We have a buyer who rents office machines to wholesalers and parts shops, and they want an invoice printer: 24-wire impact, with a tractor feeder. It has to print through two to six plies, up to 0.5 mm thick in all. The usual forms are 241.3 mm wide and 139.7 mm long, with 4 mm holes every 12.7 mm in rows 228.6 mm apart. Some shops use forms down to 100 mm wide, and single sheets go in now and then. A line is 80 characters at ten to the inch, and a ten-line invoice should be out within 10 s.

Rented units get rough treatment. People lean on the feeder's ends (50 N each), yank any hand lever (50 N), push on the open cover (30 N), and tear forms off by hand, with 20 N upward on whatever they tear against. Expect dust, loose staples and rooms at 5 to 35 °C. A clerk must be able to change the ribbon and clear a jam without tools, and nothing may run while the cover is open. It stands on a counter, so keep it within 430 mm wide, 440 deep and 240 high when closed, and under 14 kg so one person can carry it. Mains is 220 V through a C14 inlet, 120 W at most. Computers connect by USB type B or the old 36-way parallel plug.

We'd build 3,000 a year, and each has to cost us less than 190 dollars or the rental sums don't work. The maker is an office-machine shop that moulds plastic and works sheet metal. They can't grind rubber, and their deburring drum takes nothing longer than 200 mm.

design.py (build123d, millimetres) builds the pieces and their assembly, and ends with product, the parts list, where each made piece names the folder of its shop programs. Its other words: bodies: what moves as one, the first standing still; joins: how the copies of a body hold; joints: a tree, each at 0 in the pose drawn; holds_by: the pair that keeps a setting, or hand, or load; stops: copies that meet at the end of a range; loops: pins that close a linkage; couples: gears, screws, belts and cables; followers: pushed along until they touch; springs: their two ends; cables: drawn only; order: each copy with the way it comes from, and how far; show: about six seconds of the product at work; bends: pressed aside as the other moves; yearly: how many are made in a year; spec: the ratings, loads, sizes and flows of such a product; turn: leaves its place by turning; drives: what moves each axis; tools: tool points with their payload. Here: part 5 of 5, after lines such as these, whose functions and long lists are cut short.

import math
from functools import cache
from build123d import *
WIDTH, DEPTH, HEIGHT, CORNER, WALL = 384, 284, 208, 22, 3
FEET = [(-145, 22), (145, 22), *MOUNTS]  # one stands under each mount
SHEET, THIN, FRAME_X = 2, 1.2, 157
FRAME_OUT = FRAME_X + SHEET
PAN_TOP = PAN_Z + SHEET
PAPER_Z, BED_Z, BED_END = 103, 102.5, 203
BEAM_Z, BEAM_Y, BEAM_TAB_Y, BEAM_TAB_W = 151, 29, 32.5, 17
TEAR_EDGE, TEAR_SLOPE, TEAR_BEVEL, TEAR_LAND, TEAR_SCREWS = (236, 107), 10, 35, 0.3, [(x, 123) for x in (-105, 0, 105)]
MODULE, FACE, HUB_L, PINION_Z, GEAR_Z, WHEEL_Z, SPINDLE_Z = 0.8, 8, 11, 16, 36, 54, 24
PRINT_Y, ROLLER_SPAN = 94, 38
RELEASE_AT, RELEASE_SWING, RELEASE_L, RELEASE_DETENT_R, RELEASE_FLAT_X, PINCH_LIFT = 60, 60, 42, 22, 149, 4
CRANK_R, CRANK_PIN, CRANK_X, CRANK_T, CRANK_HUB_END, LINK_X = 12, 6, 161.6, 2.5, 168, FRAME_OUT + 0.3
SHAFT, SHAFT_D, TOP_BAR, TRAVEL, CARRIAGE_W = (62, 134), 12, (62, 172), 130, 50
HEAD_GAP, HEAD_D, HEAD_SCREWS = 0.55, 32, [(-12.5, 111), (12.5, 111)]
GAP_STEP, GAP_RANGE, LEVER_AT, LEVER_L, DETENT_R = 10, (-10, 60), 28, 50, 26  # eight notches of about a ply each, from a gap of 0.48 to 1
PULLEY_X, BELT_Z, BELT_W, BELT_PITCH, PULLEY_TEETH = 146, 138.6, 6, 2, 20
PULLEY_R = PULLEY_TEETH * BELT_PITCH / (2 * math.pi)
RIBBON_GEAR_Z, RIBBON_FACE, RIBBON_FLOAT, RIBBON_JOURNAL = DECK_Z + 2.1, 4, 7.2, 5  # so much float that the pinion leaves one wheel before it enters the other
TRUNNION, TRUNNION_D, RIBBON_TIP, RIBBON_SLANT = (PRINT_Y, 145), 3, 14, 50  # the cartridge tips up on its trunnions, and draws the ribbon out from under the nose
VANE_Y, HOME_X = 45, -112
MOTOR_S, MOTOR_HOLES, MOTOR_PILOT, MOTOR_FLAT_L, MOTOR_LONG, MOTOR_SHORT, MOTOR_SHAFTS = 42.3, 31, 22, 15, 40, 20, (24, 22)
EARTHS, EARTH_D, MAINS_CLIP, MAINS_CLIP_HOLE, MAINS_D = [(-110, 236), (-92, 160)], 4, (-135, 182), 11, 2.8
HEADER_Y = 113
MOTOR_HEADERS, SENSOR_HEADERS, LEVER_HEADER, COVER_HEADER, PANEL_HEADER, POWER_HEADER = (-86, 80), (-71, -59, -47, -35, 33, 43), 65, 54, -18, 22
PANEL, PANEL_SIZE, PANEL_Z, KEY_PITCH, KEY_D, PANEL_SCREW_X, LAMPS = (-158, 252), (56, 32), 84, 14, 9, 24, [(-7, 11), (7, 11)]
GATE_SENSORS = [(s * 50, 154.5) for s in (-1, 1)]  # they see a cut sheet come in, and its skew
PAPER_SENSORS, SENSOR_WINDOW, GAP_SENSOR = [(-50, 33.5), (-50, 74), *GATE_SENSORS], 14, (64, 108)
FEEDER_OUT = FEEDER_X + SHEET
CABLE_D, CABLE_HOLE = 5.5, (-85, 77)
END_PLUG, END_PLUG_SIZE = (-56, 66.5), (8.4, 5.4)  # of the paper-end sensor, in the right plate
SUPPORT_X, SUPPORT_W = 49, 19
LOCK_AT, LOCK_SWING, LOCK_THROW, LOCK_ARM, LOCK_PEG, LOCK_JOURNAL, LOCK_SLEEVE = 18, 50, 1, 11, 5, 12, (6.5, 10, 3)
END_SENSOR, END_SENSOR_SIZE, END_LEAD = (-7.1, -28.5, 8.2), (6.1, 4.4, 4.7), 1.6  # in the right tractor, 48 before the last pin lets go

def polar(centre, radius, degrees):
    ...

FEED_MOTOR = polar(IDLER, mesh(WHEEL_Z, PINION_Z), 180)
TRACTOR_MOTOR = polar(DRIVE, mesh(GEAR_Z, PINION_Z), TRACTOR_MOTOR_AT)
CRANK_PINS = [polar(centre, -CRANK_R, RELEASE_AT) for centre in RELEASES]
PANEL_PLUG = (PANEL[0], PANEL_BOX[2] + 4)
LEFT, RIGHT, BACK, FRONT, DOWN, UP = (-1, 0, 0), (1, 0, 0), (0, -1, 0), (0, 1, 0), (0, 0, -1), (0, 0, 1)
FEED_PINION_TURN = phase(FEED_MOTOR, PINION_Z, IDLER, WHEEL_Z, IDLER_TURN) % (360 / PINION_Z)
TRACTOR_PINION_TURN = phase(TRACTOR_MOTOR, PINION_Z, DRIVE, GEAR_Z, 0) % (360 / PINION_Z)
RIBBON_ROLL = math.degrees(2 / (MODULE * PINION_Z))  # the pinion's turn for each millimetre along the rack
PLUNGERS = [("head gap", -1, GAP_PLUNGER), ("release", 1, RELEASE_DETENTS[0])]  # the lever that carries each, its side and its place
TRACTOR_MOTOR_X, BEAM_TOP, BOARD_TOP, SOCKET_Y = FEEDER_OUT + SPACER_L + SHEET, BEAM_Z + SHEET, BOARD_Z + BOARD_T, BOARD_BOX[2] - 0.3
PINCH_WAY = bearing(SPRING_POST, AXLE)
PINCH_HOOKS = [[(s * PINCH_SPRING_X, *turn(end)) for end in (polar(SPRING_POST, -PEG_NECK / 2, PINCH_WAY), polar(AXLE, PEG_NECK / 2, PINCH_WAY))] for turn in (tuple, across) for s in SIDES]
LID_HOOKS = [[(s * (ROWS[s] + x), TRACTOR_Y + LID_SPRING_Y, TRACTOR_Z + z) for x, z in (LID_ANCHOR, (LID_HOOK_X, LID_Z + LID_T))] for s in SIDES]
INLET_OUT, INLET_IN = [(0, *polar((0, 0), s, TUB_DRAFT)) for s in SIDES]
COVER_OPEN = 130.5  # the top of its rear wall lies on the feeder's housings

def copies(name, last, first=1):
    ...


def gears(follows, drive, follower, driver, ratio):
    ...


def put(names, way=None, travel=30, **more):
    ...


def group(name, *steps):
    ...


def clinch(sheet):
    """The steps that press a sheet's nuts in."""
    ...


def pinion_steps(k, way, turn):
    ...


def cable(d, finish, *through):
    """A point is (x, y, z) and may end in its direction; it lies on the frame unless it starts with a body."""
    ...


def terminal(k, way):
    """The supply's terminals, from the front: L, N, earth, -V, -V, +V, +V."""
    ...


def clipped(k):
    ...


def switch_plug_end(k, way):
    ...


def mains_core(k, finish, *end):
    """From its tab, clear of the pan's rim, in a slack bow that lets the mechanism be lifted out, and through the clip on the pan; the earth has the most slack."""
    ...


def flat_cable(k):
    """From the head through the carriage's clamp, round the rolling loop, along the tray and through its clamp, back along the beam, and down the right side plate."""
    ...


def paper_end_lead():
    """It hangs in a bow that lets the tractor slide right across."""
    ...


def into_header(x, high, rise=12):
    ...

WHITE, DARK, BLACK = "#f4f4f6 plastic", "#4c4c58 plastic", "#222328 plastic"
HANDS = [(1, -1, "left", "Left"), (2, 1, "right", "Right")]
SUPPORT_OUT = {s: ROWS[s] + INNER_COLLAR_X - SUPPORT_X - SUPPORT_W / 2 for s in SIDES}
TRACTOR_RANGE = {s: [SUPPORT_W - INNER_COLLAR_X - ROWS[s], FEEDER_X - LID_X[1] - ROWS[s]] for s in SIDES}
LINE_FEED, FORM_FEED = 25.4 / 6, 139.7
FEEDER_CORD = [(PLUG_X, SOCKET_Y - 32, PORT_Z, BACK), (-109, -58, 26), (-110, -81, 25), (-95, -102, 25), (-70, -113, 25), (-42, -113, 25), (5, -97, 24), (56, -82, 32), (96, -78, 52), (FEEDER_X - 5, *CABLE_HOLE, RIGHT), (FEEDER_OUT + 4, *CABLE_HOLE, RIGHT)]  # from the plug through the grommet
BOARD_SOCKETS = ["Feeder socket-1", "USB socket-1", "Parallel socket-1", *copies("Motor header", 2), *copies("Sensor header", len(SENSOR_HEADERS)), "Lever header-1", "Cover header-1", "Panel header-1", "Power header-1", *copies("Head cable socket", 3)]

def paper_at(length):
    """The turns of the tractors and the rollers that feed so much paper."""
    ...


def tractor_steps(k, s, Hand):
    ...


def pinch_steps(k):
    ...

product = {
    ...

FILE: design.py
    "stops": [
        {"joint": "cover", "at": 0, "between": ["Top cover-1", "Middle shell-1"]},
        {"joint": "cover", "at": COVER_OPEN, "between": ["Top cover-1", "Left housing-1"]},
        *[{"joint": "head gap", "at": at, "between": ["Gap lever-1", "Left side plate-1"]} for at in GAP_RANGE],
        *[{"joint": "carriage.slide", "at": s * TRAVEL, "between": [f"Carriage bush-{k}", f"Carriage buffer-{k}"]} for k, s, _, _ in HANDS],
        *[{"joint": "ribbon pinion.slide", "at": at, "between": ["Ribbon pinion-1", "Carriage-1"]} for at in (0, RIBBON_FLOAT)],
        *[{"joint": "release", "at": at, "between": ["Release lever-1", "Right side plate-1"]} for at in (0, RELEASE_SWING)],
        *[{"joint": f"pinch frame {k}", "at": PINCH_LIFT, "between": [f"Pinch frame-{k}", f"Release shaft-{k}"]} for k in (1, 2)],
        *[{"joint": joint, "at": at, "between": pair} for k, s, hand_, Hand in HANDS for joint, at, pair in (
            (f"{hand_} support", SUPPORT_W - 2 * SUPPORT_X, ["Support peg half-1", "Support socket half-2"]),
            (f"{hand_} support", SUPPORT_OUT[s], [("Support socket half-1", "Support peg half-2")[k - 1], f"{Hand} tractor inner plate-1"]),
            (f"{hand_} tractor", TRACTOR_RANGE[s][0], [f"{Hand} tractor inner plate-1", ("Support socket half-1", "Support peg half-2")[k - 1]]),
            (f"{hand_} tractor", TRACTOR_RANGE[s][1], [f"{Hand} tractor lid-1", f"{Hand} feeder plate-1"]),
            *[(f"{hand_} lid", at, [f"{Hand} tractor lid-1", f"{Hand} tractor outer plate-1"]) for at in (0, 90)],
            *[(f"{hand_} lock", at, [f"{Hand} lock lever-1", f"{Hand} tractor outer plate-1"]) for at in (0, LOCK_SWING)])],
    ],
    "loops": [{"between": ["release link", "release crank"], "at": (LINK_X, *CRANK_PINS[0]), "axis": RIGHT}],
    "followers": [
        {"joint": "carriage.turn", "between": ["Fork slider-1", "Cross bar-3"], "toward": -1},  # the fork rides on the top bar, and keeps the head upright as the eccentric shaft turns
        *[{"joint": f"pinch frame {k}", "between": [f"Pinch frame-{k}", f"Release shaft-{k}"], "toward": -1} for k in (1, 2)],
        *[{"joint": f"{lever} ball", "between": [f"Detent ball-{k}", f"{Hand} side plate-1"], "toward": -1} for (lever, _, _), (k, _, _, Hand) in zip(PLUNGERS, HANDS)],
        {"joint": "lever switch", "between": ["Microswitch lever-1", "Release lever-1"], "toward": -1},
        {"joint": "cover switch", "between": ["Microswitch lever-2", "Top cover-1"], "toward": -1},
    ],
    "couples": [
        gears("idler gear 1", "feed", "Idler gear-1", "Roller gear-1", -GEAR_Z / WHEEL_Z),
        gears("feed rotor", "idler gear 1", "Pinion-1", "Idler gear-1", -WHEEL_Z / PINION_Z),
        gears("platen", "idler gear 1", "Platen gear-1", "Idler gear-1", -1),
        gears("idler gear 2", "platen", "Idler gear-2", "Platen gear-1", -1),
        gears("outfeed", "idler gear 2", "Roller gear-2", "Idler gear-2", -WHEEL_Z / GEAR_Z),
        *[{"follows": f"pinch roller {k}", "drive": "feed" if k < 5 else "outfeed", "between": [f"Pinch roller-{k}", f"Feed roller rubber-{1 if k < 5 else 2}"], "friction": True} for k in range(1, 9)],
        gears("tractor rotor", "tractor shaft", "Pinion-2", "Roller gear-3", -GEAR_Z / PINION_Z),
        *[gears(f"{hand_} sprocket", "tractor shaft", f"Sprocket-{k}", "Drive shaft-1", 1) for k, _, hand_, _ in HANDS],
        *[{"follows": f"{hand_} belt idler", "drive": f"{hand_} sprocket", "between": [f"Belt idler-{k}", f"Sprocket-{k}"], "belt": f"Pin belt-{k}"} for k, _, hand_, _ in HANDS],
        {"follows": "carriage rotor", "drive": "carriage.slide", "between": ["Motor pulley-1", "Carriage-1"], "belt": "Carriage belt-1", "ratio": -math.degrees(1 / PULLEY_R)},
        {"follows": "idler pulley", "drive": "carriage rotor", "between": ["Idler pulley-1", "Motor pulley-1"], "belt": "Carriage belt-1"},
        gears("ribbon pinion.turn", "carriage.slide", "Ribbon pinion-1", "Ribbon rack-1", RIBBON_ROLL),
        gears("ribbon spindle", "ribbon pinion.turn", "Ribbon spindle-1", "Ribbon pinion-1", -PINION_Z / SPINDLE_Z),
        gears("ribbon idler", "ribbon spindle", "Ribbon idler-1", "Ribbon spindle-1", -1),
    ],
    "bends": [["Fork spring-1", "Cross bar-3"], ["Fork felt-1", "Cross bar-3"]],
    "springs": [
        *[{"copy": f"Pinch spring-{k + 1}", "from": ["frame", a], "to": [f"pinch frame {k // 2 + 1}", b]} for k, (a, b) in enumerate(PINCH_HOOKS)],
        *[{"copy": f"Lid spring-{k}", "from": [f"{hand_} tractor", LID_HOOKS[k - 1][0]], "to": [f"{hand_} lid", LID_HOOKS[k - 1][1]]} for k, _, hand_, _ in HANDS],
    ],
    "drives": [
        {"joint": "carriage.slide", "by": ["Carriage motor-1", "Carriage motor shaft-1"], "rated": 22, "peak": 33, "speed": 600},
        {"joint": "feed", "by": ["Feed motor-1", "Feed motor shaft-1"], "rated": 0.4, "peak": 0.8, "speed": 570},
        {"joint": "tractor shaft", "by": ["Tractor motor-1", "Tractor motor shaft-1"], "rated": 0.15, "peak": 0.28, "speed": 710},
    ],
    "tools": [{"on": "Print head-1", "at": (0, PRINT_Y, PAPER_Z + HEAD_GAP), "payload_kg": 0}],  # the head carries nothing; it strikes forms of up to six plies
    # Rails: mains 220 V 0.7 A from the inlet, through its fuse and two-pole switch, to the supply; earth to its own stud on the pan, and from a second stud to the supply. These cores are double-insulated.
    #   24 V 6.5 A from the supply to the logic board (power header, 5 A fuse); there 5 V 0.5 A (step-down) for sensors and ports, and 3.3 V 0.2 A for the controller and the panel.
    # Carriage motor, 1.2 A: driver U4, motor header 1. Feed motor, 1.2 A: driver U5, motor header 2.
    # Tractor motor, 1 A: driver U6, feeder socket, and four cores of the white cable. At rest it keeps half its current, which holds the forms with 20 N against tearing off; a key or the open cover frees it for the knob.
    #   Between line feeds the controller halves the current at once, by the driver's reference; after a second at rest it leaves that to the driver.
    # Paper-end sensor, 5 V 20 mA: controller input, feeder socket, three cores of the white cable, and a plug in the right feeder plate.
    #   At the end of the forms the controller stops while the pins still hold them; with the release lever forward, the rollers feed the last one out.
    # Print head, 24 coils and thermistor: drivers U7 to U9, three sockets, and three flat cables in a rolling loop, each with 8 coils and 7 ways for their supply (0.9 A a way at the peak).
    #   A one-shot ends each pulse after 0.33 ms; a high-side switch cuts the head's supply when the cover is open, the head passes 120 C, or the controller finds a shorted driver.
    # Home, head gap and four paper sensors: controller inputs, sensor headers 1 to 6. A cut sheet is pushed along the fence, over the two front sensors, until the stopped outfeed nip squares it.
    # Release lever's switch, closed for tractor forms: controller input, lever header.
    # Cover switch, both contacts: cover header. Only with one closed and the other open do the gates enable the three motor drivers and the head's supply; the controller reads both, and reports a cut or shorted lead.
    # Keys and lamps: controller, panel headers 1 and 2, by a supply pair and a five-core lead.
    # Every lead is plugged at its board end before the shield goes on, and at its other end when that part is in place.
    "cables": [
        cable(CABLE_D, WHITE, *FEEDER_CORD, (167, -87, 80, RIGHT), (TRACTOR_MOTOR_X + MOTOR_SHORT - 5, TRACTOR_MOTOR[0] - MOTOR_S / 2 - 5, TRACTOR_MOTOR[1], FRONT)),
        cable(END_LEAD, "grey plastic", *FEEDER_CORD, (157, -75, 76, FRONT), (160, -63, 71), (FEEDER_OUT + 9, *END_PLUG, LEFT)),  # the sensor's cores lie in the white jacket, and leave it behind the grommet
        paper_end_lead(),
        mains_core(0, "brown plastic", (-122, 209, 29), (-95, 213.5, 32, RIGHT), terminal(0, RIGHT)),
        mains_core(1, "blue plastic", (-126, 203, 23), (-95, 204, 32, RIGHT), terminal(1, RIGHT)),
        mains_core(2, "#9bb52a plastic", (-121, 204, 17), (EARTHS[0][0], EARTHS[0][1] - 14, PAN_TOP + 2.4, FRONT)),
        cable(MAINS_D, "#9bb52a plastic", (EARTHS[1][0], EARTHS[1][1] + 14, PAN_TOP + 2.4, FRONT), (-86, 190, 26), terminal(2, RIGHT)),
        cable(2.4, "black plastic", terminal(4, LEFT), (-80, 155, 34, BACK), (-60, 128, 40, RIGHT), (-5, 126, 50), (12, 119, 55), *into_header(POWER_HEADER + 2, 14, 6)),
        cable(2.4, "red plastic", terminal(6, LEFT), (-73, 145, 34, BACK), (-58, 132, 38, RIGHT), (-8, 129, 46), (8, 120, 51), *into_header(POWER_HEADER - 2, 14, 4)),
        cable(2.5, "black rubber", (FRAME_X - MOTOR_LONG + 5, FEED_MOTOR[0], FEED_MOTOR[1] - MOTOR_S / 2 - 5, DOWN), (122, 44, 21, FRONT), (121, 95, 30), (112, 112, 40), (92, HEADER_Y, 45, LEFT), *into_header(MOTOR_HEADERS[1], 9, 3)),

        cable(2.5, "black rubber", (-PULLEY_X, BEAM_Y + MOTOR_S / 2 + 5, BEAM_TOP + MOTOR_LONG - 5, FRONT), (-152, 80, 194), (-159, 110, 193), (-163, 123, 170, DOWN), *clipped(1), (-172, 117, 66, DOWN), (-162, 112.5, 52, RIGHT), (-150, 112.5, 52, RIGHT), (-100, HEADER_Y, 50, RIGHT), *into_header(MOTOR_HEADERS[0], 9, 5)),
        cable(1.6, "grey plastic", (HOME_X - 3, VANE_Y + 3, BEAM_Z - 2.5, LEFT), (-130, 51, 149, LEFT), (-165, 51, 149.5, LEFT), (-172, 46, 139, DOWN), *clipped(0), (-168, 50, 72), (-170, 90, 52), (-163, 108, 48, RIGHT), (-150, 108, 48, RIGHT), (-110, 110, 55), (-82, 110, 53), *into_header(SENSOR_HEADERS[0], 8)),
        cable(1.6, "grey plastic", (-FRAME_OUT - 2, GAP_SENSOR[0] + 4, GAP_SENSOR[1] - 4.5, DOWN), (-164, 72, 88), (-172, 92, 60), (-163, 108, 52, RIGHT), (-150, 108, 52, RIGHT), (-110, 109, 59), (-72, 110, 57), *into_header(SENSOR_HEADERS[1], 8)),
        *[cable(1.6, "grey plastic", (x - 6, y, BED_Z - SHEET - 2.5, LEFT), (x - 14, y - 1, 90, DOWN), (x - 12, y, 72), (header, 98, 57), *into_header(header, 8)) for (x, y), header in zip(PAPER_SENSORS[:2], SENSOR_HEADERS[2:])],
        *[cable(1.6, "grey plastic", (x - 6, y, BED_Z - SHEET - 2.5, LEFT), (x - 14, y - 1, 90, DOWN), (x - 8, y - 8, 72), (header - 2, 123, 65), *into_header(header, 8, 20)) for (x, y), header in zip(GATE_SENSORS, SENSOR_HEADERS[4:])],
        cable(1.6, "grey plastic", switch_plug_end(0, FRONT), (166, 192, 92, DOWN), (170, 184, 68), (160, 170, 60, LEFT), (140, 167, 59), (82, 128, 55), *into_header(LEVER_HEADER, 8)),
        cable(1.6, "grey plastic", switch_plug_end(1, DOWN), (142, 219, 53), (112, 204, 51), (72, 160, 51), (57, 124, 52), *into_header(COVER_HEADER, 9)),
        *[cable(d, finish, (PANEL_PLUG[0] + x, PANEL_PLUG[1], PANEL_Z - 8, DOWN), (x - 149, 229, 61), (x - 118, 203, 60), (x - 85, 172, 60), (x - 30, 128, 60), *into_header(PANEL_HEADER + x, 8, 14)) for x, d, finish in ((-4, 2, "red plastic"), (2, 3, "grey plastic"))],
        *[flat_cable(k) for k in range(3)],
    ],
    "order": [
        group("logic board", put("Logic board-1"), put(BOARD_SOCKETS, UP)),
        group("left plate", *clinch("Left side plate"), put([*copies("Roller bush", 3), *copies("Spring post", 2)], RIGHT), put(["Light sensor-5", "Frame grommet-1", *copies("Cable clip", 2)], LEFT), put("Sensor screw-1", LEFT)),
        group("right plate", *clinch("Right side plate"), put([*copies("Roller bush", 6, 4), *copies("Spring post", 4, 3)], LEFT), put([*copies("Gear post", 2), "Microswitch-1", "Microswitch lever-1", "Frame grommet-2"], RIGHT), put(copies("Post washer", 2), LEFT), put(copies("Post screw", 2), LEFT),
              put(["Feed motor-1", "Feed motor shaft-1"], LEFT), put([*copies("Feed motor screw", 4), *copies("Switch screw", 2)], RIGHT), put("Switch plug-1", FRONT, 12)),
        *[group(f"feed roller {k}", put(f"Feed roller core-{k}"), put(f"Feed roller rubber-{k}", RIGHT, 320)) for k in (1, 2)],
        group("platen", put("Platen core-1"), put("Platen rubber-1", RIGHT, 320)),
        group("bed", *clinch("Paper bed"), put(copies("Sensor stud", 4), UP), put(["Inlet guide-1", *copies("Light sensor", 4)], DOWN), put(copies("Guide screw", 2), UP), put(copies("Sensor nut", 4), DOWN)),
        pinch_steps(1), pinch_steps(2),
        group("release lever", put("Release lever-1"), put(["Detent plunger-2", "Detent ball-2"], RIGHT, 15), put("Release link-1", LEFT, 10), put("Release crank-1", RIGHT, 10)),
        group("gap lever", put("Gap lever-1"), put(["Detent plunger-1", "Detent ball-1"], LEFT, 15)),
        group("rack", *clinch("Rack beam"), put("Ribbon rack-1", UP), put(copies("Rack screw", 3), UP)),
        group("carriage", put("Carriage-1"), put("Oil felt-1", RIGHT, 40), put("Carriage bush-1", LEFT), put("Carriage bush-2", RIGHT), put("Ribbon mask-1", path=[(0, 0, 1.3), (60, 0, 0)]), put(copies("Mask screw", 2), UP),
              *[put(f"Ribbon {gear}-1", UP) for gear in ("spindle", "idler", "pinion")], put("Print head-1", UP, 60), put(copies("Head screw", 2), UP)),
        group("carriage drive", *clinch("Carriage beam"), put(["Carriage motor-1", "Carriage motor shaft-1"], UP), put([*copies("Carriage motor screw", 4), "Gear post-3", "Home sensor-1"], DOWN), put("Home sensor screw-1", DOWN), put("Post washer-3", UP), put("Post screw-3", UP),
              put("Idler shim-2", DOWN), put(["Motor pulley-1", "Idler pulley-1"], DOWN), put("Idler shim-1", DOWN), put("Pulley screw-1", BACK, 10), put("Pulley screw-2", RIGHT, 10), put("Post clip-3", BACK, 10),
              put("Carriage belt-1", in_place="wound"), put("Cable tray-1", UP), put([*copies("Tray screw", 2), "Flat cable clamp-1"], UP)),  # the belt is slipped over the pulleys on the bench, and the idler's post is pulled out with a spring balance and screwed tight
        group("fork slider", put("Fork slider-1"), put("Fork felt-1", DOWN, 10)),
        group("mechanism", *clinch("Pan"), put([*copies("Standoff", 6), *copies("Earth stud", 2), "Clip stud-1"], DOWN), put(copies("Rubber mount", 4), DOWN), put(copies("Mount washer", 4), UP), put(["Power supply-1", "Terminal cover-1"], UP),
              put([*copies("Earth terminal", 2), "Mains clip-1"], UP), put(copies("Supply screw", 4), DOWN), put([*copies("Earth nut", 2), "Clip nut-1"], UP),
              put("@logic board", UP, 50), put(copies("Board screw", 6), UP), put("Shield-1", UP, 50), put(copies("Shield screw", 4), UP),
              put("@left plate", LEFT), put(copies("Frame screw", 2), LEFT), put(["@feed roller 1", "@platen", "@feed roller 2"], RIGHT, 350),
              put("@bed", path=[(0, 0, 4), (350, 0, 0)]), put(["@pinch set 1", "@pinch set 2", "@rack"], RIGHT, 350), put(copies("Release shaft", 2), path=[(2.3, 0, 0), (0, 0, -0.85), (350, 0, 0)]),
              put([*copies("Frame screw", 6, 3), *copies("Bar screw", 2)], LEFT),
              put("@right plate", RIGHT, 70), put([*copies("Frame screw", 12, 7), *copies("Bar screw", 4, 3)], RIGHT),
              *[put(copies("Pinch spring", last, last - 1), (0, *polar((0, 0), 1, way)), 50) for last, way in ((2, PINCH_WAY), (4, 180 - PINCH_WAY))], put("@release lever", RIGHT), put(copies("Release clip", 2), DOWN, 8),
              put([*copies("Roller gear", 2), "Platen gear-1"], RIGHT), *pinion_steps(1, RIGHT, FEED_PINION_TURN), put(copies("Idler gear", 2), RIGHT), put([*copies("Gear clip", 3), *copies("Post clip", 2)], DOWN, 10),
              put("@carriage", UP, 80), put(copies("Carriage buffer", 2), UP, 60), put("Carriage shaft-1", RIGHT, 350), put("Eccentric-1", RIGHT), put("@gap lever", LEFT), put(copies("Shaft clip", 2), DOWN, 12),
              put("Cross bar-3", UP), *[put(f"{part}-{k}", (s, 0, 0)) for k, s, _, _ in HANDS for part in ("Gap adjuster", "Adjuster screw")], put("@carriage drive", UP, 70), put(copies("Beam screw", 4), UP),
              put("@fork slider", UP), put("Fork spring-1", UP, 40), put("Cable arm-1", UP, 40), put(copies("Fork screw", 2), UP, 40), put("Flat cable clamp-2", UP)),
        group("interlock", put("Switch bracket-1"), put(["Microswitch-2", "Microswitch lever-2"], LEFT), put(copies("Switch screw", 4, 3), LEFT), put("Switch plug-2", DOWN, 12)),
        group("shell", put("Middle shell-1"), put(["Keypad-1", "@interlock"], DOWN), put("Panel board-1", DOWN), put("Panel header-2", DOWN), put([*copies("Panel screw", 2), *copies("Switch bracket screw", 2)], DOWN)),
        *[group(f"lock {k}", put(f"{Hand} lock lever-1"), put(f"Lock sleeve-{k}", (-s, 0, 0))) for k, s, _, Hand in HANDS],
        *[group(f"pin belt {k}", put(f"Pin belt-{k}"), put(f"Belt cord-{k}", in_place="wound")) for k in (1, 2)],  # the cord is wound taut on the mould's mandrel, and the belt moulded over it
        *[tractor_steps(k, s, Hand) for k, s, _, Hand in HANDS],
        *[group(f"support {k}", put(f"Support socket half-{k}"), put(f"Grip ring-{k}", RIGHT), put(f"Support peg half-{k}", RIGHT)) for k in (1, 2)],
        group("feeder end", put("Right feeder plate-1"), put(["Feeder bush-2", "Cable grommet-1", "Paper end plug-1", *copies("Motor spacer", 3)], LEFT), put("Cable tie-1", in_place="tied")),
        group("tractor motor", put("Motor plate-1"), put(["Tractor motor-1", "Tractor motor shaft-1"], RIGHT), put(copies("Tractor motor screw", 4), LEFT), *pinion_steps(2, LEFT, TRACTOR_PINION_TURN)),
        group("feeder", put("Left feeder plate-1"), put("Feeder bush-1", RIGHT), put(["Guide shaft-1", "Paper rod-1", "Drive shaft-1"], RIGHT, 40), put(copies("Rod screw", 2), LEFT), put("Left housing-1", LEFT, 40), put(copies("Housing screw", 3), RIGHT), put("Knob-1", LEFT), put("Knob screw-1", LEFT),
              put("Rod collar-1", RIGHT, 60), put("@tractor 1", RIGHT, 310), put("@support 1", RIGHT, 240), put("@support 2", RIGHT, 140), put("@tractor 2", RIGHT, 80),
              put("@feeder end", RIGHT), put(copies("Rod screw", 4, 3), RIGHT), put("Roller gear-3", RIGHT), put("Gear clip-4", DOWN, 10), put("@tractor motor", RIGHT), put(copies("Motor plate screw", 3), RIGHT),
              put("Right housing-1", RIGHT, 60), put(copies("Housing screw", 5, 4), LEFT, 12), put(copies("Bumper", 2), FRONT), put(copies("Leg foot", 2), DOWN)),
        put("Base tub-1"), put(copies("Foot", len(FEET)), DOWN), put(["Mains inlet-1", "Mains rocker-1"], INLET_OUT, 45), put(copies("Receptacle", 3), INLET_IN, 12), put("@mechanism", UP, 90), put(copies("Mount screw", 4), UP, 190),
        put("@shell", UP, 140), put(copies("Case screw", 4), DOWN, 80), put("Tear bar-1", FRONT), put(copies("Tear bar screw", 3), FRONT), put(["Left bracket-1", "Right bracket-1"], BACK), put(copies("Bracket screw", 4), BACK),
        put(["Ribbon cartridge-1", "Ribbon hub-1", "Ribbon-1"], turn={"at": (0, *TRUNNION), "axis": RIGHT, "angle": RIBBON_TIP}, path=[(0, *polar((0, 0), 26, RIBBON_SLANT)), (0, 0, 60)]),
        put("Top cover-1", UP, 110), put("Hinge pin-1", RIGHT), put("Hinge pin-2", LEFT),
        put("@feeder", BACK, 40), put("Latch pin-1", LEFT, 45), put("Latch pin-2", RIGHT, 45), put("Latch screw-1", RIGHT, 12), put("Latch screw-2", LEFT, 12), put("Feeder plug-1", BACK),
    ],
    "show": [
        {"move": {"left lid": 90, "right lid": 90}, "seconds": 0.5},
        {"move": {"left lid": 0, "right lid": 0, "cover": COVER_OPEN}, "seconds": 0.8},
        {"move": {"head gap": 3 * GAP_STEP, "release": RELEASE_SWING}, "seconds": 0.4},
        {"move": {**paper_at(FORM_FEED), "carriage.slide": -110}, "seconds": 1.4},
        *[step for k in range(4) for step in ({"move": {"carriage.slide": 110 * (-1) ** k}, "seconds": 0.45, "steady": True},
                                              {"move": paper_at(FORM_FEED + (k + 1) * 2 * LINE_FEED), "seconds": 0.1})],
        {"move": {**paper_at(2 * FORM_FEED), "carriage.slide": 0, "cover": 0}, "seconds": 1.2},
    ],
    "spec": {"size": [WIDTH, 390, None], "grams": 12000, "volts": 220, "watts": 120,
             "loads": [*[{"on": f"{Hand} housing-1", "newtons": 50, "way": DOWN, "at": (s * 167, -92, 106)} for _, s, _, Hand in HANDS],
                       *[{"joint": joint, "newtons": 50} for joint in ("head gap", "release", "left lock", "right lock")], {"joint": "cover", "newtons": 30},
                       {"on": "Tear bar-1", "newtons": 20, "way": UP, "at": (0, TEAR_EDGE[0] - 3, TEAR_EDGE[1] + 0.5)}]},
}
